We sell packaging equipment from a catalogue to the integrators who equip small food plants and warehouses. Their customers still stack cases by hand and need a six-axis robot arm for palletizing, complete with a tool for cases. It takes cases from a belt, stacks them on pallets and lays a cardboard sheet between layers without a tool change. Some cases are open at the top. Belts and pallets may stand anywhere round the robot.

Integrators also buy the arm for heavier tools of their own. Our existing control cabinet has outputs for six servo motors. It also supplies 24 V and expects the joint angles over an RS-422 line. The halls are dry, with carton dust. If air or power fails, neither the arm nor a case may drop.

| Item | Target or limit |
|---|---|
| Volume | 300 a year |
| Payload, tool included | 150 kg, centred on the flange axis up to 240 mm in front of the flange |
| Reach, turning axis to wrist centre | 2,610 mm |
| Cases | up to 25 kg, 250 to 330 mm wide, at least 250 mm high |
| Stack | on a 1,200 x 800 mm pallet 150 mm high, up to 1,800 mm above the floor |
| Turn of 110°, full load, full stretch | 1.8 s at most |
| Stations | all round, no dead sector |
| Runaway at full load and speed | the three main axes caught by mechanical stops |
| Footprint on the floor | within a 1,300 mm circle |
| Mass with tool, without cabinet | 2,000 kg at most |
| Tool face | ISO 9409-1-125-6-M10 |
| Supplies | 400 V servo power, 24 V, air at 6 bar |
| Build cost without cabinet | 45,000 euros at most |

The designer's answer:

## What the stack and the payload demand

The jaws reach 700 mm below the flange, which lies 210 mm from the wrist centre. To set a 250 mm case as the top layer, the wrist must stand at 1,550 + 700 + 210 = 2,460 mm.

The payload's lever is 450 mm from A5, 1,650 mm from A3 and 2,650 mm from A2. That makes 150 x 9.81 x 0.45 = 660 N m, 2,430 N m and 3,900 N m.

Lengths follow from the reach: 410 mm from A1 to A2, a 1,000 mm link arm and a 1,200 mm forearm make 2,610 mm.

## Five choices that fix the layout

| Question | Taken | Rejected, and why |
|---|---|---|
| Height | 920 mm pedestal, shoulder at 1,785 mm | On the floor the wrist reaches 865 + 1,000 + 212 = 2,077 mm with the gripper hanging plumb |
| Holding cases | side clamp; vacuum cups only for sheets | Cups alone can't lift an open case |
| Relief of A2 | hydropneumatic cylinder | Iron behind the shoulder: 5,000 N m at 0.6 m needs 850 kg and breaks the mass limit |
| Wrist motors | behind the elbow | Three motors of 12.6 kg at the wrist add 445 N m to A3 |
| A1 stop | trailing bar | A fixed bar as wide costs about 36° of the turn |

## Torque, axis by axis

| Axis | Static need, N m | Rated / peak, N m | Ratio | Speed, °/s |
|---|---|---|---|---|
| A1 | none | 4,300 / 11,000 | 142 | 128 |
| A2 | 4,200 after relief | 5,600 / 14,000 | 183 | 102 |
| A3 | 3,000 | 4,400 / 11,000 | 144 | 128 |
| A4 | 680 | 700 / 1,750 | 100 | 260 |
| A5 | 680 | 700 / 1,750 | 105 | 245 |
| A6 | none with a centred load | 410 / 1,030 | 81 | 322 |

The needs of A2 and A3 include estimated link masses. A1 to A3 each have the same type of 36 N m motor. At 142:1 it turns at 128/6 x 142 = 3,030 rpm, under its 3,200. A1 and A2 share one reducer size, rated at 7,000 N m; A3's is rated at 4,900 N m. In the wrist the reducers set the ratings, since 11 N m x 100 would exceed 700 N m.

The balancer pulls on a pin 225 mm from A2. Its 80 mm piston and 32 mm rod leave 4,220 mm², so 40 bar gives 16.9 kN and up to 3,800 N m. Compression of the gas raises that to an estimated 5,000 N m.

A counterweight and the three wrist motors behind the elbow balance much of the forearm. A4's taper-roller bearings allow 3,000 N m of tilt; payload and wrist bring about 1,400 N m at rest.

At its open neck the link arm has 16 mm side walls about 129 mm from its centre. They and the inner wall give a section modulus near 857,000 mm³, so A2's 14,000 N m causes 16 MPa. A2's stop brings about 26,000 N m on average; its peak in the link arm and A4's bearings is still to be worked out.

## Three shafts through one forearm

Three concentric tubes carry A4, A5 and A6 to the wrist. Belts drive the outer two and a motor drives the inner one directly. In the wrist, bevels and belts lead to the A5 and A6 reducers. The price is coupling: turning A4 also turns the shafts of A5 and A6, turning A5 that of A6, and the controller must correct it.

A3 lies 45 mm below the A4 line, so its input gear passes under the tubes. A wall with a lip seal keeps its oil away from them.

## Stopping a runaway

A1's 75 x 40 mm bar swings 21° each way, then bends. It should absorb 7.3 kJ against an estimated 6.8 kJ, and is then replaced. A2's polyurethane blocks take 4.1 kJ each against 3.7 kJ. A drive still pushing at peak torque adds about 2.5 kJ at A1 and 2.2 kJ at A2, which neither has to spare: bar and blocks must grow, or the drives be shown to cut out first. A3's blocks fit inside the link arm's outline and take only 0.47 kJ each against 2.4 kJ. Before release they must grow to at least 2.4 / 0.47 = 5.1 times the volume, more if the drive still pushes, with lugs and abutments to match, which may cost A3 some travel. The model still has the 0.47 kJ blocks.

## The case gripper

A 50 mm cylinder clamps with 890 N at 6 bar. Two rubber pads at a friction of 0.6 hold 1,070 N. A 25 kg case under gravity and 13 m/s² sideways pulls with 407 N, a margin of 2.6. The pads open from 223 to 373 mm. A check valve in the cylinder's port traps the air if the supply fails. Two 300 mm lifts lower four cups to 10 mm below the jaws for the sheets; their hold on board is to be tested.

## Materials and processes at 300 a year

| Pieces | Material | Process and what it asks |
|---|---|---|
| Base frame, column | ductile iron | sand casting; draft, 3 mm stock on seats |
| Counterweight | cast iron | sand casting round one core |
| Link arm, forearm and wrist castings | aluminium A356 | sand casting, milled or turned seats |
| Pedestal plates and tube | mild steel S235 | plasma or laser cutting, rolling, welding; top faced afterwards |
| Box plate, lift brackets | mild steel S235 | laser cutting, one bend |
| Base covers, connector boxes, cable hood | steel DC01 | laser cutting, rolling or bending |
| Tool flange, hubs, shafts, balancer pins | 42CrMo4 | turning; splines, keyseats and belt grooves cut afterwards; bearing seats ground |
| Pulleys, sleeves, spacers, trunnion | C45 | turning |
| Drive tubes; stop bar | S355 | precision tube; plasma-cut plate |
| Throat and hand caps, motor flange, gripper plates and ribs | 6061-T6 | turning, milling, laser cutting or sawing |
| Gripper beams, cup bars | 6063-T6 | sawn extrusions |

The cost aim favours sand moulds over dies for castings this large at this volume. It also favours the shared motors and reducers. Iron stays in the base, the column and the counterweight; in the link arm it would weigh about 2.7 times as much as aluminium.

Motors with brakes and resolvers, reducers, balancer, bearings, seals, bevels, belts, buffers, cylinders, valves and connectors are bought.

## Cables that follow the turns

One conduit carries power, signals and air. It rolls in a loop between the base's cone and its covers, then splits into leads for the A1 and A2 motors and two hoses through the link arm. A swivel round the tool flange passes air and twelve cores, so no hose winds with A6. A board in a gasketed box reads the resolvers and serves the RS-422 line.

## Assembly and service

1. Weld, face, level and anchor the pedestal.
2. Join column, A1 reducer and base; lower them onto it.
3. Fit the link arm, then hang the unpressurised balancer and push in its pin.
4. Add the forearm, drive hubs, motors and counterweight.
5. Build the wrist on the bench. Its three splines differ in length and enter one after another.
6. Fit the gripper whole, then harness and boxes; fill with oil and set zero.

The balancer's front pin draws out sideways, so the balancer, once depressurised, comes off with the arm in place. Plugged windows give access to the rear belts.

## Check against the brief

| Target | Verdict |
|---|---|
| 300 a year | the processes chosen suit it; capacity isn't worked out yet |
| 150 kg at 240 mm | not shown: at rest A4 and A5 use about 680 of 700 N m, on an estimated hand mass; the hand is to be weighed and the load over a cycle tested, and if either is too much the reducers must grow |
| Reach | met, 2,610 mm |
| Cases | sizes met, 223 to 373 mm opening; grip margin 2.6 at a friction of 0.6, to be tested on dusty cartons |
| Stack | met with the pallet centre 2,000 mm from A1: the wrist needs radii of about 1,690 to 2,360 mm and has 1,640 to 2,410 mm |
| 110° turn | 1.4 s calculated, from 11,000 N m on an estimated 2,700 kg m²; to be tested |
| All-round stations | met, ±185° |
| Runaway stops | A1 and A2 not shown: by calculation enough for a coasting arm, A1 by only 7%, but not for a driven one; to be tested; A3 missed with the present blocks, where the controller must brake first |
| Footprint | met, 1,160 mm |
| Mass | about 1,810 kg estimated plus 12 kg of cable, over our 1,600 kg budget and only 9% under the limit, so not sure; to be weighed, and base and column lightened if over |
| Tool face | met, six M10 on 125 mm |
| Supplies | voltages and air met; the buyer has yet to confirm that the cabinet gives 55 A peaks for A1 to A3 |
| Carton dust | gasketed boxes and sealed glands; to be tested |
| Air or power failure | brakes hold the arm, A2's with 70 x 183 = 12,800 N m against 4,200; the valve's leakage is to be tested |
| Cost | not costed, so open until drives and castings are priced; shared drives, sand castings and cut plate serve it |

Two more faults stay open. The A1 loop, and the tool hose near the ends of A4, bend tighter than they should, so both are wearing parts; a slimmer conduit and a longer hose must cure that. With this gripper the cell must keep A5 within ±98° and A3 below 115°, or the gripper can strike the arm. The joints allow more, so we must ask the buyer whether the cabinet can enforce this.

design.py (build123d, millimetres) builds the pieces and their assembly, and ends with product, the parts list, where each made piece names the folder of its shop programs. Its other words: bodies: what moves as one, the first standing still; joins: how the copies of a body hold; joints: a tree, each at 0 in the pose drawn; stops: copies that meet at the end of a range; loops: pins that close a linkage; couples: gears, screws, belts and cables; followers: pushed along until they touch; order: each copy with the way it comes from, and how far; show: about six seconds of the product at work; stands: false if it is held, hung or bolted down; mounted: what a wall, door or bench holds; pushed: stays until it is moved on; yearly: how many are made in a year; spec: the ratings, loads, sizes and flows of such a product; drives: what moves each axis; tools: tool points with their payload; harnesses: wires and cables with their ends, holds and runs, cut to length. Part 1 of 6:

FILE: design.py
"""Six-axis palletizing robot, 150 kg at 2610 mm, with counterbalancer and counterweight, on a pedestal, with a case gripper."""

from collections import namedtuple
from functools import cache
from math import acos, atan2, cos, degrees, dist, pi, radians, sin, sqrt, tan

from build123d import *


# ---------------------------------------------------------------- Axes and pose
PEDESTAL_H = 920
A2_OUT, A2_UP = 410, 865
LINK_L = 1000
A4_OFFSET = 45
ARM_L = 1200
HAND_L = 210
YAW, LEAN, DIP = 31, 4, 18  # column from +X, link arm from upright, forearm below level

# Each link has a frame: X forward, Y to the robot's left, Z up.
BASE = Pos(0, 0, PEDESTAL_H)
COLUMN = BASE * Rot(0, 0, YAW)
LINK = COLUMN * Pos(A2_OUT, 0, A2_UP) * Rot(0, LEAN, 0)
ARM = LINK * Pos(0, 0, LINK_L) * Rot(0, DIP - LEAN, 0) * Pos(0, 0, A4_OFFSET)
HAND = ARM * Pos(ARM_L, 0, 0) * Rot(0, 90 - DIP, 0)
TOOL = Pos((HAND * Pos(HAND_L, 0, 0)).position)

# ---------------------------------------------------------------- Shop standards
STOCK = 3  # left on a casting where it is machined
DRAFT = 1.2
LEAD_IN = 0.8
TIGHT, PILOT_PLAY, CLOSE_PLAY = 0.02, 0.15, 0.03  # interference of a bearing seat, play of a spigot, play of one that centres an axis
JOURNAL = 0.01  # oversize of a k5 journal
PITCH = {3: 0.5, 4: 0.7, 5: 0.8, 6: 1, 8: 1.25, 10: 1.5, 12: 1.75, 16: 2, 20: 2.5, 24: 3}
CLEAR = {3: 3.4, 4: 4.5, 5: 5.5, 6: 6.6, 8: 9, 10: 11, 12: 13.5, 16: 17.5, 20: 22, 24: 25}
FINE = 1.5  # pitch of the screw plugs and panel nuts
SPOT_FACE = (26, STOCK)  # on a casting, under an oil plug's ring (DIN 3852) or a gauge cartridge
SHEET_HOLE = 7  # for M6 in covers
SLOT_PLAY = 3  # a dowel's slot is this much longer than wide
CAP_HEAD = {3: (5.5, 2.5), 4: (7, 3), 5: (8.5, 4), 6: (10, 5), 8: (13, 6), 10: (16, 8), 12: (18, 10), 16: (24, 14)}  # ISO 4762: head, key
SMALL_KEY, LARGE_KEY, KEY_L, KEY_DEEP = 5, 6, 18, 3  # DIN 6885 A
UP = (Align.CENTER, Align.CENTER, Align.MIN)

# Features. Each lies on a plane whose Z points out of the metal.
Holes = namedtuple("Holes", "plane points d depth kind sink fine", defaults=("drill", None, None))  # kind: drill, ream or tap, blind or through, or slot along X; sink: counterbore (d, depth); fine: pitch
Seat = namedtuple("Seat", "plane d depth")  # a round recess with a lead-in
Land = namedtuple("Land", "plane d bore", defaults=(0,))  # a faced ring


def at_x(x, way=1, y=0, z=0):
    return Plane((x, y, z), (0, 1, 0), (way, 0, 0))


def at_y(y, way=1, x=0, z=0):
    return Plane((x, y, z), (1, 0, 0), (0, way, 0))


def at_z(z, way=1, x=0, y=0):
    return Plane((x, y, z), (1, 0, 0), (0, 0, way))


def polar(r, angle):
    return r * cos(radians(angle)), r * sin(radians(angle))


def bolt_circle(d, count, start=0):
    return [polar(d / 2, start + 360 * k / count) for k in range(count)]


def corners(w, h, x=0, y=0):
    return [(x + i * w / 2, y + j * h / 2) for i in (-1, 1) for j in (-1, 1)]


def pair(pitch):
    return [(-pitch / 2, 0), (pitch / 2, 0)]


def radial(r, angle, z):
    """The plane that touches an upright cylinder."""
    return Plane((*polar(r, angle), z), (*polar(1, angle + 90), 0), (*polar(1, angle), 0))


def turned_z(r, angle, z, way=1):
    """A level plane whose X points away from A1."""
    return Plane((*polar(r, angle), z), (*polar(1, angle), 0), (0, 0, way))


def spoke(angle, way=1, x=0, y=0, z=0):
    """A plane through an axis along Y; its X points away from the axis, its Z toward greater angles if way is 1."""
    c, s = polar(1, angle)
    return Plane((x, y, z), (c, 0, s), (-way * s, 0, way * c))


def turned_y(r, angle, y, way=1, x=0, z=0):
    """An upright plane whose X points away from an axis along Y."""
    c, s = polar(1, angle)
    return Plane((x + r * c, y, z + r * s), (c, 0, s), (0, way, 0))


CENTRE = [(0, 0)]

# ---------------------------------------------------------------- Bought drives
# Reducer: z = 0 is the back of the case's flange; the spigot reaches to -back, the output face to +out. Bolts and dowels: circle, count, diameter.
Reducer = namedtuple("Reducer", "flange_d body_d out_d back flange nose out case_bolts out_bolts dowels bore")
MAIN_GEAR = Reducer(395, 330, 260, 60, 45, 85, 100, (363, 16, 16), (220, 12, 16), (220, 1, 12), 53)
A3_GEAR = Reducer(325, 270, 235, 36, 35, 70, 85, (298, 16, 12), (190, 12, 16), (190, 1, 12), 33)
A4_GEAR = Reducer(170, 138, 118, 16, 20, 66, 76, (154, 8, 8), (96, 12, 8), (0, 0, 0), 56)
A5_GEAR = Reducer(170, 138, 118, 20, 20, 42, 52, (154, 8, 8), (74, 10, 10), (100, 1, 10), 36)
A6_GEAR = Reducer(150, 120, 100, 18, 18, 38, 46, (136, 12, 6), (60, 8, 10), (84, 1, 8), 36)
# Motor: z = 0 is its flange face (IEC 60072 FF215 and FF165), the shaft points to +z and has a DIN 332 DR thread in its end.
Motor = namedtuple("Motor", "side spigot circle screw hole flange stator brake length shaft shaft_l shaft_tap sockets plugs")
MAIN_MOTOR = Motor(190, 180, 215, 12, 13.5, 18, 255, 305, 340, 32, 58, (12, 28), (230, 322), (40, 23))  # M40 and M23 sockets
WRIST_MOTOR = Motor(150, 130, 165, 8, 12, 14, 150, 184, 220, 22, 55, (8, 19), (134, 198), (23, 23))
WRIST_BRAKE, WRIST_CAP = (140, 12), (112, 22)  # round housings behind the stator: diameter, edge radius
MOTOR_COLLAR = 5  # the shaft's shoulder stands this far out of the flange
SOCKET_UP, SOCKET_OUT, SOCKET_APART = 38, 36, 44
INPUT_SEAL, A3_SEAL = (50, 72, 8), (30, 47, 7)
O_RING = 3
DOWEL_L = {8: 20, 10: 24, 12: 30}  # ISO 2338
# The back of a main reducer's case has a pilot and a ring of threads for a motor flange
CASE_PILOT = Seat(at_z(-MAIN_GEAR.back, -1), 274, 7)
CASE_BACK_TAPS = Holes(CASE_PILOT.plane, bolt_circle(306, 8, 22.5), 6, 14)


def case_points(gear):
    return bolt_circle(*gear.case_bolts[:2], 180 / gear.case_bolts[1])


def out_points(gear):
    return bolt_circle(*gear.out_bolts[:2], 180 / gear.out_bolts[1])


def output_dowel(gear):
    circle, count, d = gear.dowels
    return Holes(at_z(gear.out), bolt_circle(circle, count), d, DOWEL_L[d] / 2 + 1)


def dowel_slot(gear, plane):
    """The output's rim centres the link, so its dowel enters a radial slot and only clocks it."""
    return output_dowel(gear)._replace(plane=plane, kind="slot")


def motor_points(motor):
    return bolt_circle(motor.circle, 4, 45)


# ---------------------------------------------------------------- Mastering
# Each axis has a gauge cartridge on one link and a V notch on the other. The probe presses the cartridge's pin out, and it drops into the notch
# at A1 = 0, A2 = -90, A3 = 90, A4 = 0, A5 = 90 and A6 = 0.
GAUGE_REACH, GAUGE_GAP = 32, 1  # from the cartridge's seat to the tip of its pin at rest, and on to the notch's rim
NOTCH_DEEP, NOTCH_ROOT, NOTCH_L = 1.5, 0.1, 5
REFERENCE_SHANK, REFERENCE_HEAD = (10, 9), (16, 6)
GAUGE_SPAN = GAUGE_REACH + GAUGE_GAP + REFERENCE_HEAD[1] - STOCK  # to the face round a reference pin


def reference_hole(plane):
    """The notch of the pin in this hole runs along the plane's X."""
    return Holes(plane, CENTRE, REFERENCE_SHANK[0], STOCK + REFERENCE_SHANK[1] + 1, "ream", (REFERENCE_HEAD[0] + 2, STOCK))


def gauge_tap(seat, wall):
    """The seat is spot-faced to size from the casting's machined faces."""
    return Holes(seat.offset(STOCK), CENTRE, 12, STOCK + wall, "tap through", SPOT_FACE)


def oil_tap(plane, depth, points=CENTRE, kind="tap through"):
    return Holes(plane, points, 16, depth, kind, SPOT_FACE, FINE)


# ---------------------------------------------------------------- Conduits and their clamps
TRUNK_D, MOTOR_HOSE_D, WRAPPED_D, TOOL_HOSE_D = 63, 45, 30, 27
ELBOW_GUIDE_D, GUIDE_D = 48, 56  # the tool hose slides through two guides on the forearm and draws on its loop at the elbow
TRUNK_CLAMP, TRUNK_CLAMP_SCREWS = (96, 30, 78), 80  # DIN 3015 block: width, length, height
TWIN_CLAMP, TWIN_CLAMP_SCREWS, TWIN_BORES = (114, 30, 60), 98, (17, -25)
LEAD_CLAMP, LEAD_CLAMP_SCREWS, LEAD_D = (52, 20, 27), 36, 20
HOLDER_STALK, SHORT_STALK, LONG_STALK, ARM_STUD, SWIVEL_STUD = 36, 20, 90, (12, 18), (10, 10)  # studs: thread, length

# ---------------------------------------------------------------- Pedestal
FLOOR_D, FLOOR_T = 1160, 20
TOP_D, TOP_PLATE, TOP_T = 1040, 30, 28  # the robot's seat is faced after welding
TUBE_D, TUBE_T, TUBE_GAP = 690, 10, 1
TUBE_H = PEDESTAL_H - FLOOR_T - TOP_T
PEDESTAL_BORE = 560
PLATE_EDGE = 1  # chamfer on the rims of both plates
ANCHORS = Holes(at_z(FLOOR_T), bolt_circle(1080, 12), CLEAR[20], FLOOR_T)
LEVELLING_TAPS = Holes(ANCHORS.plane, bolt_circle(1080, 4, 45), 20, FLOOR_T, "tap through")  # for jack screws while the plate is grouted
TOP_LAND = Land(at_z(TOP_T), 870, PEDESTAL_BORE - 4)
EARS, EAR_R, EAR_TOP = (30, 150, 210, 330), 385, 132
FOOT_POINTS = [polar(390, ear + side) for ear in EARS for side in (-20, 20)]
FOOT_DOWEL_POINTS = [polar(390, 70), polar(390, 110)]
TOP_TAPS = Holes(at_z(TOP_T), FOOT_POINTS, 24, TOP_T, "tap through")
TOP_DOWELS = Holes(at_z(TOP_T), FOOT_DOWEL_POINTS, 20, TOP_T, "ream through")

# ---------------------------------------------------------------- Base
BASE_D, BASE_T = 860, 42
COVER_R, COVER_T, COVER_BOTTOM, COVER_TOP, COVER_SPAN = 345, 3, 52, 486, 98
COVER_STARTS = (-58, 140, 41)
COVER_SCREW_ANGLES, COVER_SCREW_Z = (19, 49, 79), 63
A1_SEAT_Z = 470
A1_OUT_Z = A1_SEAT_Z - MAIN_GEAR.out
PILOT = 8  # how deep a main reducer's output sits in its link
BASE_SOLE = Land(at_z(0, -1), BASE_D + 4, 680)
BASE_TOP = Land(at_z(A1_OUT_Z + PILOT), 310, 250)
BASE_SEAT = Seat(BASE_TOP.plane, MAIN_GEAR.out_d, PILOT)
BASE_BOLTS = Holes(at_z(BASE_T), FOOT_POINTS, CLEAR[24], BASE_T, sink=(46, 6))
FOOT_WASHER = (25, 44, 4)  # ISO 7089, 300 HV
BASE_DOWELS = Holes(at_z(BASE_T), FOOT_DOWEL_POINTS, 20, BASE_T, "ream through")
EAR_TAPS = Holes(at_z(EAR_TOP), [polar(EAR_R, angle) for angle in EARS], 20, 36, "tap")  # for eyebolts or fork pockets
POST_X, POST_Y, POST_W, POST_DEEP, LINTEL_T, LINTEL_BOTTOM, LINTEL_TOP = 163, -346, 38, 60, 22, 434, 484
A1_REFERENCE = reference_hole(Plane((-POST_X, POST_Y, LINTEL_TOP), (-POST_X, POST_Y, 0), (0, 0, 1)))
A1_DRAIN_TAP = Holes(Plane(radial(186, 205, 200).location * Rot(-14, 0, 0)), CENTRE, 20, 26, "tap through", fine=FINE)
# Trailing stop. The column's finger lays the bar over from one cheek of its cradle to the other, which gives A1 more than a turn.
# An overrun at full load and speed brings 6.8 kJ. The bar bends over the cheek at 33 kN m on A1, takes up to 7.3 kJ in 13 degrees, and is then renewed with its screw.
STOP_ANGLE, STOP_LEAN, STOP_SWING = 310, 8, 21
STOP_W, STOP_T, STOP_L, STOP_PIVOT, CRADLE_H = 75, 40, 300, 25, 135
STOP_SHOULDER, STOP_THREAD = 50.25, 27  # ISO 7379
STOP_EYE_T, STOP_PLAY = 38.5, 0.75  # the bar's eye is spot-faced to thickness, and lies on a milled pad
STOP_LAND = Land(Plane(radial(221, STOP_ANGLE, 100).location * Rot(-STOP_LEAN, 0, 0)), 50)
STOP_TAP = Holes(STOP_LAND.plane, CENTRE, 20, 40, "tap through", (STOP_PIVOT, STOP_SHOULDER - STOP_EYE_T - STOP_PLAY))
A1_OUT_HOLES = Holes(at_z(A1_OUT_Z - 36, -1), out_points(MAIN_GEAR), CLEAR[16], 36, sink=(26, 2))
A1_DOWEL = dowel_slot(MAIN_GEAR, at_z(A1_OUT_Z))
COVER_TAPS = [Holes(radial(COVER_R, start + angle, COVER_SCREW_Z), CENTRE, 6, 20, "tap through") for start in COVER_STARTS for angle in COVER_SCREW_ANGLES]
LOOP_R = 290  # the harness rolls on this circle between cone and covers
LOWER_CLAMP_TAPS = Holes(turned_z(LOOP_R - 14, 225, BASE_T), pair(TRUNK_CLAMP_SCREWS), 6, 12, "tap")

# Connector boxes
PLATE_Y, PLATE_T, PLATE_W, PLATE_TOP, PLATE_FOOT = -352, 6, 284, 428, 48
BOX_Y = PLATE_Y - PLATE_T
BOX_W, BOX_DEEP, BOX_T = 280, 96, 1.5
DATA_BOX_H, DATA_BOX_Z = 184, 164
POWER_BOX_H, POWER_BOX_Z = 160, 344
BOX_INSET = 16
PLATE_TAPS = Holes(at_z(BASE_T, y=PLATE_Y - 33), pair(200), 8, 16, "tap")
PILLAR_POINTS = [p for h, z in ((DATA_BOX_H, DATA_BOX_Z), (POWER_BOX_H, POWER_BOX_Z)) for p in corners(BOX_W - 2 * BOX_INSET, h - 2 * BOX_INSET, y=z)]
PILLAR_TAPS = Holes(at_y(BOX_Y, -1), PILLAR_POINTS, 5, PLATE_T, "tap through")
PLATE_PORTS, PORT_D = [(8, 212), (10, 330)], 64
GLAND_BORES = [((-9, 17), (12, 10)), ((-5, 36), (21, 7.5))]  # place and diameter of each bundle in the seal
# The cables' braids are bared in the glands, whose brushes bear on them all round; glands and nuts lie on bare steel
GASKET_T, GASKET_GAP, GASKET_LAP, GASKET_W = 3, 2, 2, 8
BOARD_W, BOARD_H, BOARD_T, BOARD_Z, BOARD_LIFT = 190, 76, 1.6, 116, 12
BOARD_POINTS = [(x, y) for x in (-90, 0, 90) for y in (-33, 33)]
BOARD_SOCKETS = (-70, -44, -18, 18, 44, 70)
BOARD_TAPS = Holes(at_y(BOX_Y, -1, z=BOARD_Z), BOARD_POINTS, 3, PLATE_T, "tap through")
BOX_FRONT = BOX_Y - BOX_DEEP
DATA_PORT, AIR_PORT, ROUND_PORT_D = (-55, 48), (20, 48), 24  # on the data box's front
SPARE_PORTS = [(-95, 48), (-35, -42)]
POWER_PORT, POWER_PORT_SCREWS, X30_HALF = (36, 108), (32, 130), 22  # Han 24 B bulkhead housing, with three modules in either half
# Protective earth; the coat is masked under each terminal
EARTH_BAR, EARTH_WAYS, EARTH_PITCH = (120, 12, 12), 8, 11
EARTH_BAR_TAPS = Holes(at_y(BOX_Y, -1, x=10, z=402), pair(106), 6, PLATE_T, "tap through")
EARTH_TAP = Holes(at_y(BOX_Y, -1, x=-50, z=62), CENTRE, 6, PLATE_T, "tap through")
STRAP_TAP = Holes(at_z(BASE_T, x=40, y=-409), CENTRE, 6, 14, "tap")
EARTH_STUD, EARTH_STUD_L, EARTH_NUT = Holes(Plane.XY, [(95, -20)], 6, BOX_T), 12, (6, 10, 5.2)  # flush in the power box's front
LOCK_WASHER = (6.4, 11, 0.7)  # DIN 6798 A, as flattened
BONDING_TAP = Holes(at_z(BASE_T, x=205, y=-348), CENTRE, 8, 16, "tap")  # for the cell's 16 mm2 bonding conductor

# ---------------------------------------------------------------- Rotating column
DISC_D, DISC_BOTTOM, DISC_TOP, DISC_T = 910, 492, 540, 16
RING_R, RING_WALL, RING_W, RING_BOSSES = 272, 17, 220, (139, -31)
WELL, WELL_TOP, HUB_TOP = 206, 735, 562
A1_MOTOR_Z = 565
A2_SEAT_Y, A2_MOTOR_Y = -40, 120
A2_OUT_Y = A2_SEAT_Y - MAIN_GEAR.out
A2_AT = dict(x=A2_OUT, z=A2_UP)
A1_LAND = Land(at_z(A1_SEAT_Z, -1), MAIN_GEAR.flange_d + 3, 320)
A1_SEAT = Seat(A1_LAND.plane, MAIN_GEAR.body_d, 24)
A1_CASE_TAPS = Holes(A1_LAND.plane, case_points(MAIN_GEAR), 16, 29, "tap")
A2_LAND = Land(at_y(A2_SEAT_Y, -1, **A2_AT), 416, 320)
A2_SEAT = Seat(A2_LAND.plane, MAIN_GEAR.body_d, 24)
A2_CASE_TAPS = Holes(A2_LAND.plane, case_points(MAIN_GEAR), 16, 29, "tap")
A2_MOTOR_LAND = Land(at_y(A2_MOTOR_Y, **A2_AT), 274, 60)
A2_MOTOR_SEATS = [Seat(A2_MOTOR_LAND.plane, MAIN_MOTOR.spigot, 5), Seat(A2_MOTOR_LAND.plane.offset(-5), INPUT_SEAL[1], 12)]
A2_MOTOR_TAPS = Holes(A2_MOTOR_LAND.plane, motor_points(MAIN_MOTOR), 12, 20, "tap")
FINGER_R, FINGER_W, FINGER_DEEP, FINGER_TIP = 223, 64, 40, 357  # meets the trailing stop
FINGER = turned_z(FINGER_R, STOP_ANGLE + 90, FINGER_TIP)
# Buffers, one at either end of A2 and A3. Pressed to half its height, the polyurethane takes 4.45 J per cm3: 4.1 kJ at A2, where an overrun at full load and speed brings 3.7 kJ.
# Those of A3 take 0.47 kJ, an overrun while an unmastered axis is jogged; at speed the controller brakes before them.
Buffer = namedtuple("Buffer", "radial axial height screws")
A2_BUFFER, A3_BUFFER = Buffer(85, 140, 80, bolt_circle(80, 2, 90)), Buffer(60, 50, 40, pair(28))
BUFFER_PLATE, OVERRUN = 5, 2
A2_RANGE, A3_RANGE = (-135, 35), (-120, 158)
A2_STOP_R, HORN_HALF, HORN_TOP = 252, 13, -8
ABUTMENT_H, ABUTMENT_R = A2_BUFFER.axial - HORN_TOP + 2, 308


def buffer_taps(buffer, face, r):
    return Holes(face.shift_origin(face.from_local_coords((r, 0))), buffer.screws, 8, 18, "tap")


A2_BUFFER_TAPS = [buffer_taps(A2_BUFFER, spoke(-end - way * (HORN_HALF + OVERRUN), way, y=HORN_TOP - A2_BUFFER.axial / 2, **A2_AT).offset(-A2_BUFFER.height), A2_STOP_R) for end, way in zip(A2_RANGE, (-1, 1))]
A2_OIL_TAPS = oil_tap(at_y(48, **A2_AT), 20, [polar(156, -112), polar(156, 65)])
DISH_HOLES, DISH_HOLE_D = [polar(250, -120), polar(315, -128)], 40
A1_GAUGE_TAP = gauge_tap(at_z(LINTEL_TOP + GAUGE_SPAN, x=POST_Y, y=POST_X), 16)
A2_GAUGE = (232, 100)
A2_GAUGE_TAP = gauge_tap(turned_y(*A2_GAUGE, HORN_TOP + GAUGE_SPAN, **A2_AT), HORN_TOP + GAUGE_SPAN)
# Four eyebolts round its centre of gravity carry the whole robot: on the ring, the horn and either side of the disc
COLUMN_EYE_TAPS = [Holes(at_z(z, x=x, y=y), CENTRE, 20, 30, kind)
                   for x, y, z, kind in ((A2_OUT, 42, A2_UP + RING_R + 1, "tap"), (-422, -12, 850, "tap"), (-60, 300, DISC_TOP, "tap through"), (-60, -400, DISC_TOP + 14, "tap through"))]
UPPER_CLAMP_TAPS = Holes(turned_z(LOOP_R, 140, 478, -1), pair(TRUNK_CLAMP_SCREWS), 6, 12, "tap")
DISC_CLAMP_TAPS = Holes(turned_z(318, 283, DISC_TOP), pair(TWIN_CLAMP_SCREWS), 6, DISC_T, "tap through")
A1_LEAD_PORT, A2_LEAD_PORT, LEAD_R = (-215, 85), (345, 144), 392
LEAD_CLAMP_TAPS = [Holes(turned_z(r, angle, DISC_TOP - DISC_T, -1).rotated((0, 0, turn)), pair(LEAD_CLAMP_SCREWS), 6, 12, "tap") for r, angle, turn in ((LEAD_R, 350, 0), (LEAD_R, 270, 0), (335, 185, -25))]
HOOD = turned_z(305, 228, DISC_TOP)
HOOD_W, HOOD_L, HOOD_H, HOOD_FOOT, HOOD_T = 116, 270, 128, 22, 2
HOOD_TAPS = Holes(HOOD, corners(HOOD_W + HOOD_FOOT + 2, 120), 6, DISC_T, "tap through")

# Motor flange of A1. z = 0 is the motor's face, and z runs down to the reducer.
MOTOR_FLANGE_D, MOTOR_FLANGE_T, MOTOR_FLANGE_RIM = 326, A1_MOTOR_Z - A1_SEAT_Z - MAIN_GEAR.back, 12
MOTOR_PAD, MOTOR_PAD_X = (WELL + 20, WELL - 10, 30), 15  # length, width, corner; it reaches out under the filler
MOTOR_FLANGE_SPIGOT = (CASE_PILOT.d - 0.08, CASE_PILOT.depth - 1)  # f7 in H7
MOTOR_FLANGE_RELIEF = Seat(at_z(MOTOR_FLANGE_T + MOTOR_FLANGE_SPIGOT[1]), MAIN_GEAR.out_d + 4, MOTOR_FLANGE_SPIGOT[1] + 3)
MOTOR_FLANGE_SEATS = [Seat(at_z(0, -1), MAIN_MOTOR.spigot, 5), Seat(at_z(5, -1), INPUT_SEAL[1], 12), Seat(at_z(17, -1), 60, 16)]
MOTOR_FLANGE_GROOVE = (280, 288, 2.3)  # for the O-ring
MOTOR_FLANGE_TAPS = Holes(at_z(0, -1), motor_points(MAIN_MOTOR), 12, 20, "tap")
MOTOR_FLANGE_HOLES = Holes(at_z(MOTOR_FLANGE_T - MOTOR_FLANGE_RIM, -1), CASE_BACK_TAPS.points, CLEAR[6], MOTOR_FLANGE_RIM, sink=(11, 6))
A1_FILLER = Holes(at_z(0, -1, x=112), CENTRE, 16, MOTOR_FLANGE_T, "tap through", fine=FINE)

# Counterbalancer
BALANCER_Y, EYE_W, PIN_D, PIN_SEAT, LUG_BORE = -180, 36, 40, 60, 50
HORN_PIN, HORN_FACE = (-420, 785), -140
LINK_PIN, LINK_PIN_FACE = polar(225, 190), -220
HORN_LAND = Land(at_y(HORN_FACE, -1, *HORN_PIN), 104)
HORN_SEAT = Seat(HORN_LAND.plane, PIN_D, PIN_SEAT)
REAR_EYE = (COLUMN * Pos(HORN_PIN[0], BALANCER_Y, HORN_PIN[1])).position
FRONT_EYE = (LINK * Pos(LINK_PIN[0], BALANCER_Y, LINK_PIN[1])).position
BALANCER_L = (FRONT_EYE - REAR_EYE).length
LEFT = Vector(*polar(1, YAW + 90))
BALANCER = Plane(REAR_EYE, FRONT_EYE - REAR_EYE, (FRONT_EYE - REAR_EYE).cross(LEFT)).location
BARREL_D, BARREL_BORE, BARREL_L, ROD_D = 110, 80, 515, 32
ACCUMULATOR_D, ACCUMULATOR_UP = 176, 146
# With the forward buffer pressed home A2 stands at +46 degrees. The piston then has 5 mm left, and the rod lies 4 mm clear in a trough of the link arm's hub
PISTON_BACK, PISTON_L, BORE_START, BORE_END = 538, 26, 66, 491
TROUGH_R, TROUGH_ANGLE, TROUGH_W = 120, 241, 46

# ---------------------------------------------------------------- Link arm
LINK_PARTING, LINK_OUTER = -275, -345
FOOT_R, HEAD_R = 215, 152
# Height, half width, inner face, outer face, edge radius. The beam narrows to a neck and swells into the head, whose crown is the last section turned about A3.
LINK_ROWS = [(40, 190, -214, -340, 26), (420, 165, -202, -349, 38), (800, 138, -183, -365, 36)]
NECK_ROWS = [LINK_ROWS[-1], (850, 137, -180, -365, 31), (900, 142, -178, -361, 24), (950, 149, -176, -355, 16), (LINK_L, HEAD_R, -174, -352, 12)]
LINK_WALL = 16
FOOT_FLOOR, HEAD_FLOOR, HEAD_RING, HEAD_RING_R = -232, -207, -257, 114
A3_SEAT_Y = -85
A3_OUT_Y = A3_SEAT_Y - A3_GEAR.out
FOOT_LAND = Land(at_y(A2_OUT_Y + PILOT), 290, 180)
FOOT_SEAT = Seat(FOOT_LAND.plane, MAIN_GEAR.out_d, PILOT)
HEAD_LAND = Land(at_y(A3_OUT_Y + PILOT, z=LINK_L), 274, 150)
HEAD_SEAT = Seat(HEAD_LAND.plane, A3_GEAR.out_d, PILOT)
LINK_WASHER = (17, 30, 3)  # ISO 7089, 300 HV
A2_OUT_HOLES = Holes(at_y(FOOT_FLOOR, -1), out_points(MAIN_GEAR), CLEAR[16], A2_OUT_Y - FOOT_FLOOR, sink=(31, 9))
A3_OUT_HOLES = Holes(at_y(HEAD_RING, -1, z=LINK_L), out_points(A3_GEAR), CLEAR[16], A3_OUT_Y - HEAD_RING, sink=(31, 4))
A2_DOWEL = dowel_slot(MAIN_GEAR, at_y(A2_OUT_Y))
A3_DOWEL = dowel_slot(A3_GEAR, at_y(A3_OUT_Y, z=LINK_L))
LUG_LAND, LUG_CAP_LAND = Land(at_y(LINK_PIN_FACE, 1, *LINK_PIN), 70, 36), Land(at_y(LINK_OUTER + 7, -1, *LINK_PIN), 104, 36)
LUG_L = LINK_PIN_FACE - LUG_CAP_LAND.plane.origin.Y
LUG_SEAT = Seat(LUG_CAP_LAND.plane, LUG_BORE, LUG_L)
LUG_TAPS = Holes(LUG_CAP_LAND.plane, bolt_circle(76, 4, 45), 8, 20, "tap")
FOOT_CLAMP_TAPS = Holes(at_y(-254, -1, z=200), pair(TWIN_CLAMP_SCREWS), 6, 16, "tap")
HEAD_CLAMP_TAPS = Holes(at_y(-270, -1, z=836), pair(TWIN_CLAMP_SCREWS), 6, 18, "tap through")  # in a bridge across the neck
A2_REFERENCE = reference_hole(turned_y(*A2_GAUGE, HORN_TOP))
A3_STOP_R, A3_GAUGE_R, A3_LUG_ANGLE, A3_LUG_W, A3_LUG_TOP, A3_BUFFER_Y = 198, 196, 19, 50, -168, -148
A3_BUFFER_TAPS = [buffer_taps(A3_BUFFER, spoke(90 + A3_LUG_ANGLE - end - way * OVERRUN, way, y=A3_BUFFER_Y, z=LINK_L).offset(-A3_LUG_W / 2 - A3_BUFFER.height), A3_STOP_R) for end, way in zip(A3_RANGE, (-1, 1))]
A3_GAUGE_TAP = gauge_tap(turned_y(A3_GAUGE_R, A3_LUG_ANGLE, A3_LUG_TOP - GAUGE_SPAN, -1, z=LINK_L), 28)
LINK_EYE_TAP = Holes(at_z(LINK_L + HEAD_R + 4, y=LINK_PARTING), CENTRE, 16, 21, "tap through")

# ---------------------------------------------------------------- Forearm
ARM_REAR, ARM_FRONT, EXTENSION_END, ROOT_END = -172, 560, 760, 858
ARM_D, ROOT_BORE = 228, 172
ARM_ROWS = [(ARM_REAR - STOCK, 252, 99, 14), (20, 204, 96, 26), (200, 162, 94, 42), (400, 113, 91, 64), (546, 86, 86, 80)]  # x, half height, half width, edge radius
ARM_WALL = 13
A3_AT = dict(z=-A4_OFFSET)
A3_MOTOR_Y = 102
A3_LAND = Land(at_y(A3_SEAT_Y, -1, **A3_AT), 330, 260)
A3_SEAT = Seat(A3_LAND.plane, A3_GEAR.body_d, 24)
A3_CASE_TAPS = Holes(A3_LAND.plane, case_points(A3_GEAR), 12, 28, "tap")
A3_MOTOR_LAND = Land(at_y(A3_MOTOR_Y, **A3_AT), 264, 60)
A3_MOTOR_SEAT = Seat(A3_MOTOR_LAND.plane, MAIN_MOTOR.spigot, 5)
A3_MOTOR_TAPS = Holes(A3_MOTOR_LAND.plane, motor_points(MAIN_MOTOR), 12, 20, "tap")
A3_REFERENCE = reference_hole(turned_y(A3_GAUGE_R, A3_LUG_ANGLE, A3_LUG_TOP, -1, **A3_AT))
A3_LUG = turned_y(A3_STOP_R, A3_LUG_ANGLE, A3_LUG_TOP, -1, **A3_AT)  # meets the A3 buffers
# A wall between the reducer and the drive tubes closes the A3 oil chamber
A3_CHAMBER_D, A3_CHAMBER_Y = 242, -44
A3_SEAL_LAND = Land(at_y(A3_CHAMBER_Y, -1, **A3_AT), 72, 30)
A3_SEAL_SEAT = Seat(A3_SEAL_LAND.plane, A3_SEAL[1], A3_SEAL[2] + 1)
A3_OIL_TAPS = [oil_tap(Plane(turned_y(r, angle, -52, **A3_AT).location * Rot(0, 90, 0) * Rot(-2, 0, 0)), 19, kind="tap") for r, angle in ((254, 67.5), (172, -90))]  # filler and drain, each midway between two case screws
A3_OIL_WAYS = [Holes(tap.plane, CENTRE, 14.5, dist((tap.plane.origin.X, tap.plane.origin.Z), (0, -A4_OFFSET)) - A3_CHAMBER_D / 2 + 2) for tap in A3_OIL_TAPS]
ARM_PLUG_SEAT = Seat(at_y(96, x=380), 80, 20)
ARM_FRONT_LAND = Land(at_x(ARM_FRONT), ARM_D + 4, 140)
ARM_FRONT_SEAT = Seat(ARM_FRONT_LAND.plane, 170, 6)
EXTENSION_L = EXTENSION_END - ARM_FRONT
# Extension and wrist are each screwed on from the front, and clocked by a dowel in a slot
ARM_FRONT_TAPS = Holes(ARM_FRONT_LAND.plane, bolt_circle(200, 6, 30), 12, 28, "tap")
ARM_FLANGE_T, ARM_LOBE_D, ARM_LOBE_L = 20, 26, 44
ARM_FRONT_DOWEL = Holes(ARM_FRONT_LAND.plane, [(100, 0)], 10, 12, "ream")
EXTENSION_HOLES = Holes(at_z(EXTENSION_L), ARM_FRONT_TAPS.points, CLEAR[12], EXTENSION_L, sink=(20, 105))
EXTENSION_DOWELS = [ARM_FRONT_DOWEL._replace(plane=at_z(0, -1), depth=13, kind="slot"), ARM_FRONT_DOWEL._replace(plane=at_z(EXTENSION_L))]
# The wrist's screws lie above and below the fork; a driver reaches the outer ones along flutes in it
ROOT_CIRCLE, FLUTE_W = 202, 20
OPEN_SCREWS, FLUTED_SCREWS = (corners(*polar(ROOT_CIRCLE, angle)) for angle in (74, 56))
EXTENSION_TAPS = Holes(at_z(EXTENSION_L), OPEN_SCREWS + FLUTED_SCREWS, 10, 23, "tap")

# Rear drive
MOTOR_PITCH, MOTOR_FACE = 172, -217
MOTOR_PLATE_H, MOTOR_PLATE_W, MOTOR_PLATE_CORNER = 620, 198, 24
MOTOR_PLATE_T = ARM_REAR - MOTOR_FACE
BELT_ROOM_W, BELT_ROOM_H, BELT_ROOM_DEEP, BELT_ROOM_CORNER = 98, 2 * MOTOR_PITCH + 100, 30, 40
WRIST_MOTOR_PLANES = [at_x(MOTOR_FACE, -1, z=z) for z in (MOTOR_PITCH, -MOTOR_PITCH, 0)]  # A4, A5, A6
BELT_TAKE_UP = (2, 2, 0)  # the A4 and A5 motors slide this far inward to enter their belts, and outward to tension them
WRIST_MOTOR_SEATS = [seat for plane, play in zip(WRIST_MOTOR_PLANES, BELT_TAKE_UP) for seat in (Seat(plane, WRIST_MOTOR.spigot + 2 * play, 5), Seat(plane.offset(-5), 94, 10))]
WRIST_MOTOR_TAPS = [Holes(plane, motor_points(WRIST_MOTOR), WRIST_MOTOR.screw, 21, "tap") for plane in WRIST_MOTOR_PLANES]
MOTOR_WASHER, PULLEY_WASHER = (8.4, 18, 3), (8.4, 30, 3)
# Through a plugged window at mid-span each belt is guided on, plucked for its tension and inspected
A4_WINDOW, A5_WINDOW = (Holes(at_y(-MOTOR_PLATE_W / 2, -1, x, z), CENTRE, 24, (MOTOR_PLATE_W - BELT_ROOM_W) / 2, "tap through", fine=FINE) for x, z in ((-154, 100), (-189.5, -MOTOR_PITCH / 2)))
MOTOR_PLATE_HOLES = Holes(at_x(MOTOR_FACE, -1), corners(168, 270) + corners(168, 450), CLEAR[10], MOTOR_PLATE_T, sink=(17.5, 15))
ARM_REAR_TAPS = Holes(at_x(ARM_REAR, -1), MOTOR_PLATE_HOLES.points, 10, 23, "tap")
ARM_REAR_DOWELS = Holes(at_x(ARM_REAR, -1), [(84, -180), (84, 180)], 12, 16, "ream")
MOTOR_PLATE_DOWEL = Holes(at_x(ARM_REAR), ARM_REAR_DOWELS.points[:1], ARM_REAR_DOWELS.d, 16, "ream")
MOTOR_PLATE_SLOT = MOTOR_PLATE_DOWEL._replace(plane=Plane((ARM_REAR, *ARM_REAR_DOWELS.points[1]), (0, 0, 1), (1, 0, 0)), points=CENTRE, kind="slot")  # the second dowel only clocks the plate
WEIGHT_HOLES = Holes(at_x(ARM_REAR), corners(110, 568), CLEAR[16], MOTOR_PLATE_T)
WEIGHT_TAPS = Holes(at_x(MOTOR_FACE), WEIGHT_HOLES.points, 16, 29, "tap")
WEIGHT_W = 180
WEIGHT_OUTLINE = [(MOTOR_FACE + STOCK, 308), (-430, 352, 250), (-540, 338, 50), (-618, 130, 600)]  # upper half: x, z, radius
WEIGHT_WINDOW, WEIGHT_EDGE = (308, 524), 12
WEIGHT_EYE_TAP = Holes(at_z(350, x=-450), CENTRE, 16, 30, "tap")  # over its centre of gravity
HUB_BEARING, SHAFT_BEARING, SMALL_BEARING = (50, 72, 12), (30, 55, 13), (15, 35, 11)  # 61910, 6006, 6202
PULLEY_BEARING, TUBE_BEARING, COUPLING_BEARING, PILOT_BEARING = (35, 55, 10), (35, 47, 7), (20, 32, 7), (15, 24, 5)  # 61907, 61807, 61804, 61802
TRUNNION_BEARING, INPUT_BEARING = (90, 125, 18), (20, 72, 19)  # 61918, 6404
BULKHEAD_X, HUB_SPREAD, PULLEY_BEARING_X = -133, 40, -149
BULKHEAD_LAND = Land(at_x(BULKHEAD_X, -1), 92, 50)
BULKHEAD_SEAT = Seat(BULKHEAD_LAND.plane, HUB_BEARING[1], HUB_SPREAD + HUB_BEARING[2])
RETAINER, RETAINER_PITCH = (66, 88, 3), 108  # bore, outside, thickness
RETAINER_TAPS = Holes(BULKHEAD_LAND.plane, bolt_circle(RETAINER_PITCH, 2, 90), 5, 12, "tap through")
RETAINER_LANDS = [Land(at_x(BULKHEAD_X, -1, z=z), 36) for z, _ in pair(RETAINER_PITCH)]
BELT_PITCH, BELT_W, BELT_T, PITCH_LINE = 8, 20, 2.2, 0.7  # HTD 8M
GROOVE_W, GROOVE_DEEP, GROOVE_TIP, PULLEY_W, PULLEY_FLANGE, PULLEY_NOSE = 5.4, 3.5, 0.8, 21, 3, 4
REAR_TEETH, WRIST_TEETH = 32, 24
A5_BELT_X, A4_BELT_X = -200, -174
PULLEY_START, MOTOR_SHAFT_END = MOTOR_FACE + MOTOR_COLLAR, MOTOR_FACE + WRIST_MOTOR.shaft_l
# Each drive tube is pressed cold onto the ground stub of its hub (H6/s5: at most 23 kN to press, at least 140 N m to slip), with the hub backed on its own rear face or flange,
# so that neither heat nor load reaches the sealed bearing of the next shaft inside it. Its front end slides on a spline of the wrist;
# the three splines differ in length, so that they enter one after the other while the fitter turns the motors.
Tube = namedtuple("Tube", "d socket tight start end spline_l")
STUB, SPLINE_NOSE, SPLINE_NECK = 30, 2.5, 12
CHIP_ROOM = (1, 12)  # undercut behind a tube's spline, in which the broach runs out: over the spline's diameter, length
A4_TUBE = Tube(55, TUBE_BEARING[1], 0.04, BULKHEAD_X + BULKHEAD_SEAT.depth, 756, 38)
A5_TUBE = Tube(40, COUPLING_BEARING[1], 0.04, A4_TUBE.start + STUB + TUBE_BEARING[2] + 1, 716, 30)
A6_TUBE = Tube(25, 15, 0.03, A5_TUBE.start + STUB + COUPLING_BEARING[2] + 1, 672, 22)
SOCKET_DEEP = STUB + TUBE_BEARING[2]

# ---------------------------------------------------------------- Wrist
A4_GEAR_X = 774
A4_OUT_X = A4_GEAR_X + A4_GEAR.out
NECK_D, NECK_START, NECK_END = 130, A4_OUT_X - 5, 862
A4_SEAL, A6_SEAL = (NECK_D, 160, 10), (110, 130, 8)
NECK_SEAL, PILOT_SEAL, SLEEVE_SEAL = (36, 47, 7), (15, 24, 5), (20, 30, 7)  # these keep the oil round the bevels
ROOT_SHOULDER = A4_GEAR_X + A4_GEAR.flange - EXTENSION_END
ROOT_L, ROOT_STEP = ROOT_END - EXTENSION_END, 10
ROOT_HOLES = Holes(at_z(ROOT_L), EXTENSION_TAPS.points, CLEAR[10], ROOT_L, sink=(17.5, 48))
ROOT_DOWEL = EXTENSION_DOWELS[0]
A4_CASE_TAPS = Holes(at_z(ROOT_SHOULDER, -1), case_points(A4_GEAR), 8, 17, "tap")
A4_GAUGE_R, A4_GAUGE_X = 108, ROOT_END - ROOT_STEP + GAUGE_REACH + GAUGE_GAP  # a probe 30 mm thick clears the fork and its filler
A4_NOTCH = turned_z(A4_GAUGE_R, 90, ROOT_L - ROOT_STEP)
A4_GAUGE_TAP = gauge_tap(at_x(A4_GAUGE_X, z=A4_GAUGE_R), A4_GAUGE_X - NECK_END)
FORK_R, FORK_HALF, FORK_GAP, THROAT_X = 100, 135, 78, 1043
A5_APEX, A6_APEX = ARM_L - 243, ARM_L - 215  # belts 680-8M and 624-8M go on slack
BELT_SLACK = 2
BEVEL_MODULE, BEVEL_TEETH, BEVEL_FACE, BEVEL_FRONT, BEVEL_BACK = 2.5, 24, 11, 21, 47
BEVEL_SHIM = (15, 21, 1)  # DIN 988, chosen at assembly to set the backlash
SLEEVE_D, SLEEVE_FLANGE_D, SLEEVE_END = 66, 96, FORK_HALF + 5
SLEEVE_POINTS = bolt_circle(79, 4, 45)
SLEEVE_HOLES = Holes(at_z(SLEEVE_END), SLEEVE_POINTS, CLEAR[5], 5)
WRIST_BELT_Y = 146
SHAFT_END = WRIST_BELT_Y + PULLEY_W
ROLLER_X, ROLLER_UP, ROLLER_THROW, ROLLER_BORE = 1085, 15, 8, 35  # a toothed idler as large as the pulleys runs inside each belt and takes up 4 mm of it
TENSIONER_TAPS = [Holes(at_y(way * FORK_HALF, way, x=ROLLER_X, z=-way * ROLLER_UP), [(-ROLLER_THROW, 0)], 8, 18, "tap") for way in (1, -1)]
SPACER_COLLAR = (66, 8)
NECK_BEARING_X, NECK_SPREAD = A4_OUT_X + SPACER_COLLAR[1], 32
NECK_BEARING_END = NECK_BEARING_X + NECK_SPREAD + SHAFT_BEARING[2]
NECK_LAND = Land(at_x(NECK_START, -1), NECK_D + 10, 46)
NECK_SEATS = [Seat(NECK_LAND.plane, A4_GEAR.out_d, 5), Seat(at_x(A4_OUT_X, -1), *SPACER_COLLAR), Seat(at_x(NECK_BEARING_X, -1), SHAFT_BEARING[1], NECK_BEARING_END - NECK_BEARING_X)]
A4_OUT_TAPS = Holes(at_x(A4_OUT_X, -1), out_points(A4_GEAR), 8, 21, "tap")
FORK_SLEEVE_SEATS = [Seat(at_y(FORK_HALF, x=A5_APEX), SLEEVE_D, 23), Seat(at_y(-FORK_HALF, -1, x=A6_APEX), SLEEVE_D, 23)]
FORK_SLEEVE_TAPS = [Holes(seat.plane, SLEEVE_POINTS, 5, 13, "tap") for seat in FORK_SLEEVE_SEATS]
A5_GEAR_Y = 120
A5_OUT_Y = A5_GEAR_Y - A5_GEAR.out
A5_SHOULDER = at_y(A5_GEAR_Y - A5_GEAR.flange, x=ARM_L)
A5_SEATS = [Seat(at_y(FORK_HALF, x=ARM_L), A5_GEAR.flange_d + 1, 35), Seat(A5_SHOULDER, A5_GEAR.body_d, 23)]
A5_CASE_TAPS = Holes(A5_SHOULDER, case_points(A5_GEAR), 8, 22, "tap through")
CHEEK_SEAT = Seat(at_y(-FORK_HALF, -1, x=ARM_L), TRUNNION_BEARING[1] + TIGHT, FORK_HALF - FORK_GAP + 1)  # G7: the outer ring floats
THROAT_LAND = Land(at_x(THROAT_X), 100, 58)
THROAT_SEAT = Seat(THROAT_LAND.plane, SLEEVE_D, 14)
THROAT_TAPS = Holes(THROAT_LAND.plane, SLEEVE_POINTS, 5, THROAT_SEAT.depth, "tap through")
THROAT_CAP_T = 11
THROAT_CAP_HOLES = Holes(at_z(THROAT_CAP_T), SLEEVE_POINTS, CLEAR[5], THROAT_CAP_T, sink=(10, 6))
LID_FRONT_R, LID_REAR_R, LID_LIP, LID_LIP_T, LID_H, LID_WALL = 97, 72, 13, 6, 46, 4
LID_POINTS = [(x + dx, way * dz) for x, (dx, dz) in ((0, polar(91, 35)), (0, polar(91, 96)), (A5_APEX - ARM_L, polar(66, 96)), (A5_APEX - ARM_L, polar(66, 150))) for way in (-1, 1)]
LID_HOLES = Holes(at_z(0, -1), LID_POINTS, CLEAR[5], LID_LIP_T)
LID_SEATS = LID_HOLES._replace(plane=at_z(LID_LIP_T + STOCK), depth=LID_LIP_T + STOCK, sink=(12, STOCK + 1))  # spot faces for the screws' heads
LID_PLUG_SEAT = Seat(at_z(LID_H - LID_WALL, -1, x=A5_APEX - ARM_L), 50, LID_WALL)
LID_TAPS = [Holes(at_y(way * FORK_HALF, way, x=ARM_L), LID_POINTS, 5, 13, "tap") for way in (1, -1)]
FORK_OIL_TAPS = [oil_tap(at_z(way * 91, way, x=965), 23) for way in (1, -1)]  # filler and drain
A5_GAUGE_R, A5_LUG_Y = 122, -94
A5_STOP, PAD_D, PAD_H, PAD_STUD = 121, 25, 10, (6, 10)  # the hand's nose meets a pad on either edge of the throat

# Hand
SWING_HALF, SWING_R, NOSE_D, NOSE_X = 73, 76, 176, 166
A6_GEAR_X, INPUT_BEARING_X = 128, 79
A5_PAD_TAPS = [Holes(Plane(Pos(ARM_L, 0, 0) * Rot(0, way * A5_STOP, 0) * at_z(-way * (NOSE_D / 2 + PAD_H), way, x=150).location), CENTRE, PAD_STUD[0], PAD_STUD[1] + 2, "tap") for way in (1, -1)]
A5_REFERENCE = reference_hole(at_y(-NOSE_D / 2, -1, x=A5_GAUGE_R))
A5_GAUGE_TAP = gauge_tap(at_y(-NOSE_D / 2 - GAUGE_SPAN, -1, ARM_L, -A5_GAUGE_R), NOSE_D / 2 + GAUGE_SPAN + A5_LUG_Y)
SWING_LEFT_LAND, SWING_RIGHT_LAND = Land(at_y(SWING_HALF), 156, 40), Land(at_y(-SWING_HALF, -1), 156, 88)
SWING_SEAT = Seat(SWING_LEFT_LAND.plane, A5_GEAR.out_d, SWING_HALF - A5_OUT_Y)
HAND_WASHER = (10.5, 20, 2)  # ISO 7089, 300 HV

A5_OUT_HOLES = Holes(at_y(47, -1), out_points(A5_GEAR), CLEAR[10], A5_OUT_Y - 47, sink=(21, 2))
A5_DOWEL = dowel_slot(A5_GEAR, at_y(A5_OUT_Y))
SWING_OIL_TAPS = [oil_tap(Plane(Rot(0, angle, 0) * at_x(SWING_R + 2).location), 25) for angle in (140, -140)]  # filler and drain
TRUNNION_SEAT = Seat(SWING_RIGHT_LAND.plane, 96, 20)
TRUNNION_TAPS = Holes(SWING_RIGHT_LAND.plane, bolt_circle(110, 6), 6, 15, "tap")
TRUNNION_HOLES = Holes(at_z(SWING_HALF, -1), TRUNNION_TAPS.points, CLEAR[6], 12)
TRUNNION_SLEEVE_TAPS = Holes(at_z(FORK_HALF), SLEEVE_POINTS, 5, 13, "tap")
NOSE_LAND = Land(at_x(NOSE_X), NOSE_D + 4, 140)
NOSE_SEATS = [Seat(NOSE_LAND.plane, A6_GEAR.flange_d + 1, NOSE_X - A6_GEAR_X), Seat(at_x(A6_GEAR_X), A6_GEAR.body_d, 20), Seat(at_x(102), INPUT_BEARING[1] - TIGHT, 102 - INPUT_BEARING_X)]
A6_CASE_TAPS = Holes(at_x(A6_GEAR_X), case_points(A6_GEAR), 6, 14, "tap")
NOSE_TAPS = Holes(NOSE_LAND.plane, bolt_circle(163, 6, 30), 5, 13, "tap")
HAND_CAP_T = 28
HAND_CAP_HOLES = Holes(at_z(HAND_CAP_T), NOSE_TAPS.points, CLEAR[5], HAND_CAP_T, sink=(9.5, 9))
A6_GAUGE_X = 176
A6_GAUGE_TAP = Holes(radial(NOSE_D / 2, 0, A6_GAUGE_X - NOSE_X), CENTRE, 12, 33, "tap through")  # in the hand cap

# Tool flange, ISO 9409-1-125-6-M10. z = 0 is the tool face.
FLANGE_D, FLANGE_T, FLANGE_HEAD, FLANGE_RECESS, FLANGE_CIRCLE = 160, 40, 15, 80, 125
FLANGE_FLOOR = A6_GEAR_X + A6_GEAR.out - HAND_L
FLANGE_TAPS = Holes(at_z(0), bolt_circle(FLANGE_CIRCLE, 6, 30), 10, FLANGE_HEAD, "tap through")
FLANGE_DOWEL = Holes(at_z(0), [(FLANGE_CIRCLE / 2, 0)], 10, 10, "ream")
FLANGE_HOLES = Holes(at_z(0), out_points(A6_GEAR), CLEAR[10], -FLANGE_FLOOR, sink=(17.5, 19))
A6_DOWEL = dowel_slot(A6_GEAR, at_z(FLANGE_FLOOR, -1))
A6_NOTCH = Plane((0, -A6_SEAL[0] / 2, A6_GAUGE_X - HAND_L), (0, 0, 1), (0, -1, 0))

# A flat swivel round the flange takes air and valve signals through A6, so that the tool hose ends on the hand and never winds round the gripper
# Set screws clamp its stator on the hand cap, and its rotor is screwed to the adapter plate. z = 0 is the tool face, and z runs up.
SWIVEL_D, SWIVEL_H, SWIVEL_ROTOR_D, SWIVEL_CIRCLE, SWIVEL_GAP = 230, 23, 204, 182, 0.3
SWIVEL_HOLDER_ANGLE, SWIVEL_BLOCK_ANGLE, SWIVEL_BLOCK = -90, -142, (54, 21, 22)
SWIVEL_FACE = Plane(radial(SWIVEL_D / 2 + 19, SWIVEL_BLOCK_ANGLE, SWIVEL_H - SWIVEL_BLOCK[1] / 2).location * Rot(0, 90, 0))
SWIVEL_INLETS = [SWIVEL_FACE.location * Pos(x, 0) for x in (7, -16)]  # signals, air
SWIVEL_TAPS = Holes(at_z(0, -1), corners(*polar(SWIVEL_CIRCLE, 26)), 5, 12)
SET_SCREW = (5, 25, 2.5)  # ISO 4026: thread, length, key
SET_SCREW_SUNK = (SWIVEL_D - NOSE_D) / 2 - SET_SCREW[1]
SET_SCREW_TAPS = [Holes(radial(SWIVEL_D / 2, angle, SWIVEL_H - 3.8), CENTRE, SET_SCREW[0], (SWIVEL_D - NOSE_D) / 2 + 0.5) for angle in (60, 180, 300)]


# ---------------------------------------------------------------- Gripper; z = 0 is the tool face
ADAPTER = (260, 200, 20)
PROFILE, PROFILE_CORE, BEAM_L, BEAM_Y = 45, 10, 620, 77.5
SLOT_WASHER = (8.4, 25, 5)  # bridges the lips of a slot
BEAM_Z = -ADAPTER[2] - PROFILE / 2
ADAPTER_HOLES = Holes(at_z(-ADAPTER[2], -1), FLANGE_TAPS.points, CLEAR[10], ADAPTER[2], sink=(17.5, 12))
ADAPTER_DOWEL = Holes(at_z(0), FLANGE_DOWEL.points, FLANGE_DOWEL.d, 11, "slot")
ADAPTER_TAPS = Holes(at_z(-ADAPTER[2], -1), corners(220, 2 * BEAM_Y), 8, ADAPTER[2], "tap through")
SWIVEL_HOLES = Holes(at_z(-ADAPTER[2], -1), SWIVEL_TAPS.points, CLEAR[5], ADAPTER[2])
OUTLET_HOLES = Holes(SWIVEL_HOLES.plane, [(SWIVEL_CIRCLE / 2, y) for y in (13, -13)], 22, ADAPTER[2])  # for the swivel's lead and air outlet
BEAM_HOLES = Holes(at_z(-PROFILE / 2, -1), pair(220), CLEAR[8], PROFILE)
BEAM_ACCESS = Holes(at_z(PROFILE / 2, y=BEAM_Y - FLANGE_CIRCLE / 2), CENTRE, 18, PROFILE)  # lets the adapter's screw and its key through
BEAM_SIDE_HOLES = Holes(at_y(PROFILE / 2), pair(140) + pair(480), CLEAR[8], PROFILE)
BEAM_END_TAPS = [Holes(at_x(way * BEAM_L / 2, way), CENTRE, 12, 28, "tap") for way in (1, -1)]
JAW_T, JAW_W = 10, 580
FIXED_JAW_Y, FIXED_JAW_TOP, FIXED_JAW_BOTTOM = -BEAM_Y - PROFILE / 2, -22, -680
MOVING_JAW_Y, MOVING_JAW_TOP, MOVING_JAW_BOTTOM = 195, -342, -700
CLAMP_Z = -385
JAW_PAD, JAW_PAD_Z = (560, 220, 6, 10), -560  # rubber, friction 0.6 on board: 890 N of clamping hold a 25 kg case at 13 m/s2 with a margin of 2.6
# Two ribs tie the fixed jaw to both beams
RIB_X, RIB_T, RIB_W, RIB_MID, RIB_SLOPE = 210, 20, 2 * BEAM_Y + PROFILE, 110, 35
RIB_TOP = BEAM_Z - PROFILE / 2
RIB_TOP_TAPS = Holes(at_z(0), [(0, y) for y in (-BEAM_Y, BEAM_Y)], 8, 22, "tap")
RIB_EDGE_TAPS = Holes(at_y(-RIB_W / 2, -1), [(0, z) for z in (-45, -95, -145)], 8, 22, "tap")
BEAM_RIB_HOLES = Holes(at_z(PROFILE / 2), pair(2 * RIB_X), CLEAR[8], PROFILE)
# Guided cylinder: z = 0 is the body's back, the yoke runs out along +z.
Slide = namedtuple("Slide", "width thick length bore rods rod_d yoke stroke out tail back_screws yoke_screws screw")
CLAMP_SLIDE = Slide(180, 76, 215, 50, 110, 25, 20, 150, 60, 170, (156, 52), (90, 52), 8)
LIFT_SLIDE = Slide(80, 30, 360, 25, 58, 10, 12, 300, 0, 0, (26, 20), (26, 20), 5)
LIFT_BARREL_D, LIFT_CAP, LIFT_HEAD, LIFT_BAND = 27, (36, 20), 36, 20  # a round barrel between a rear cap (width, length) and a short guide head; the switch's band reaches this far
PISTON_ROD = 0.4  # of the bore
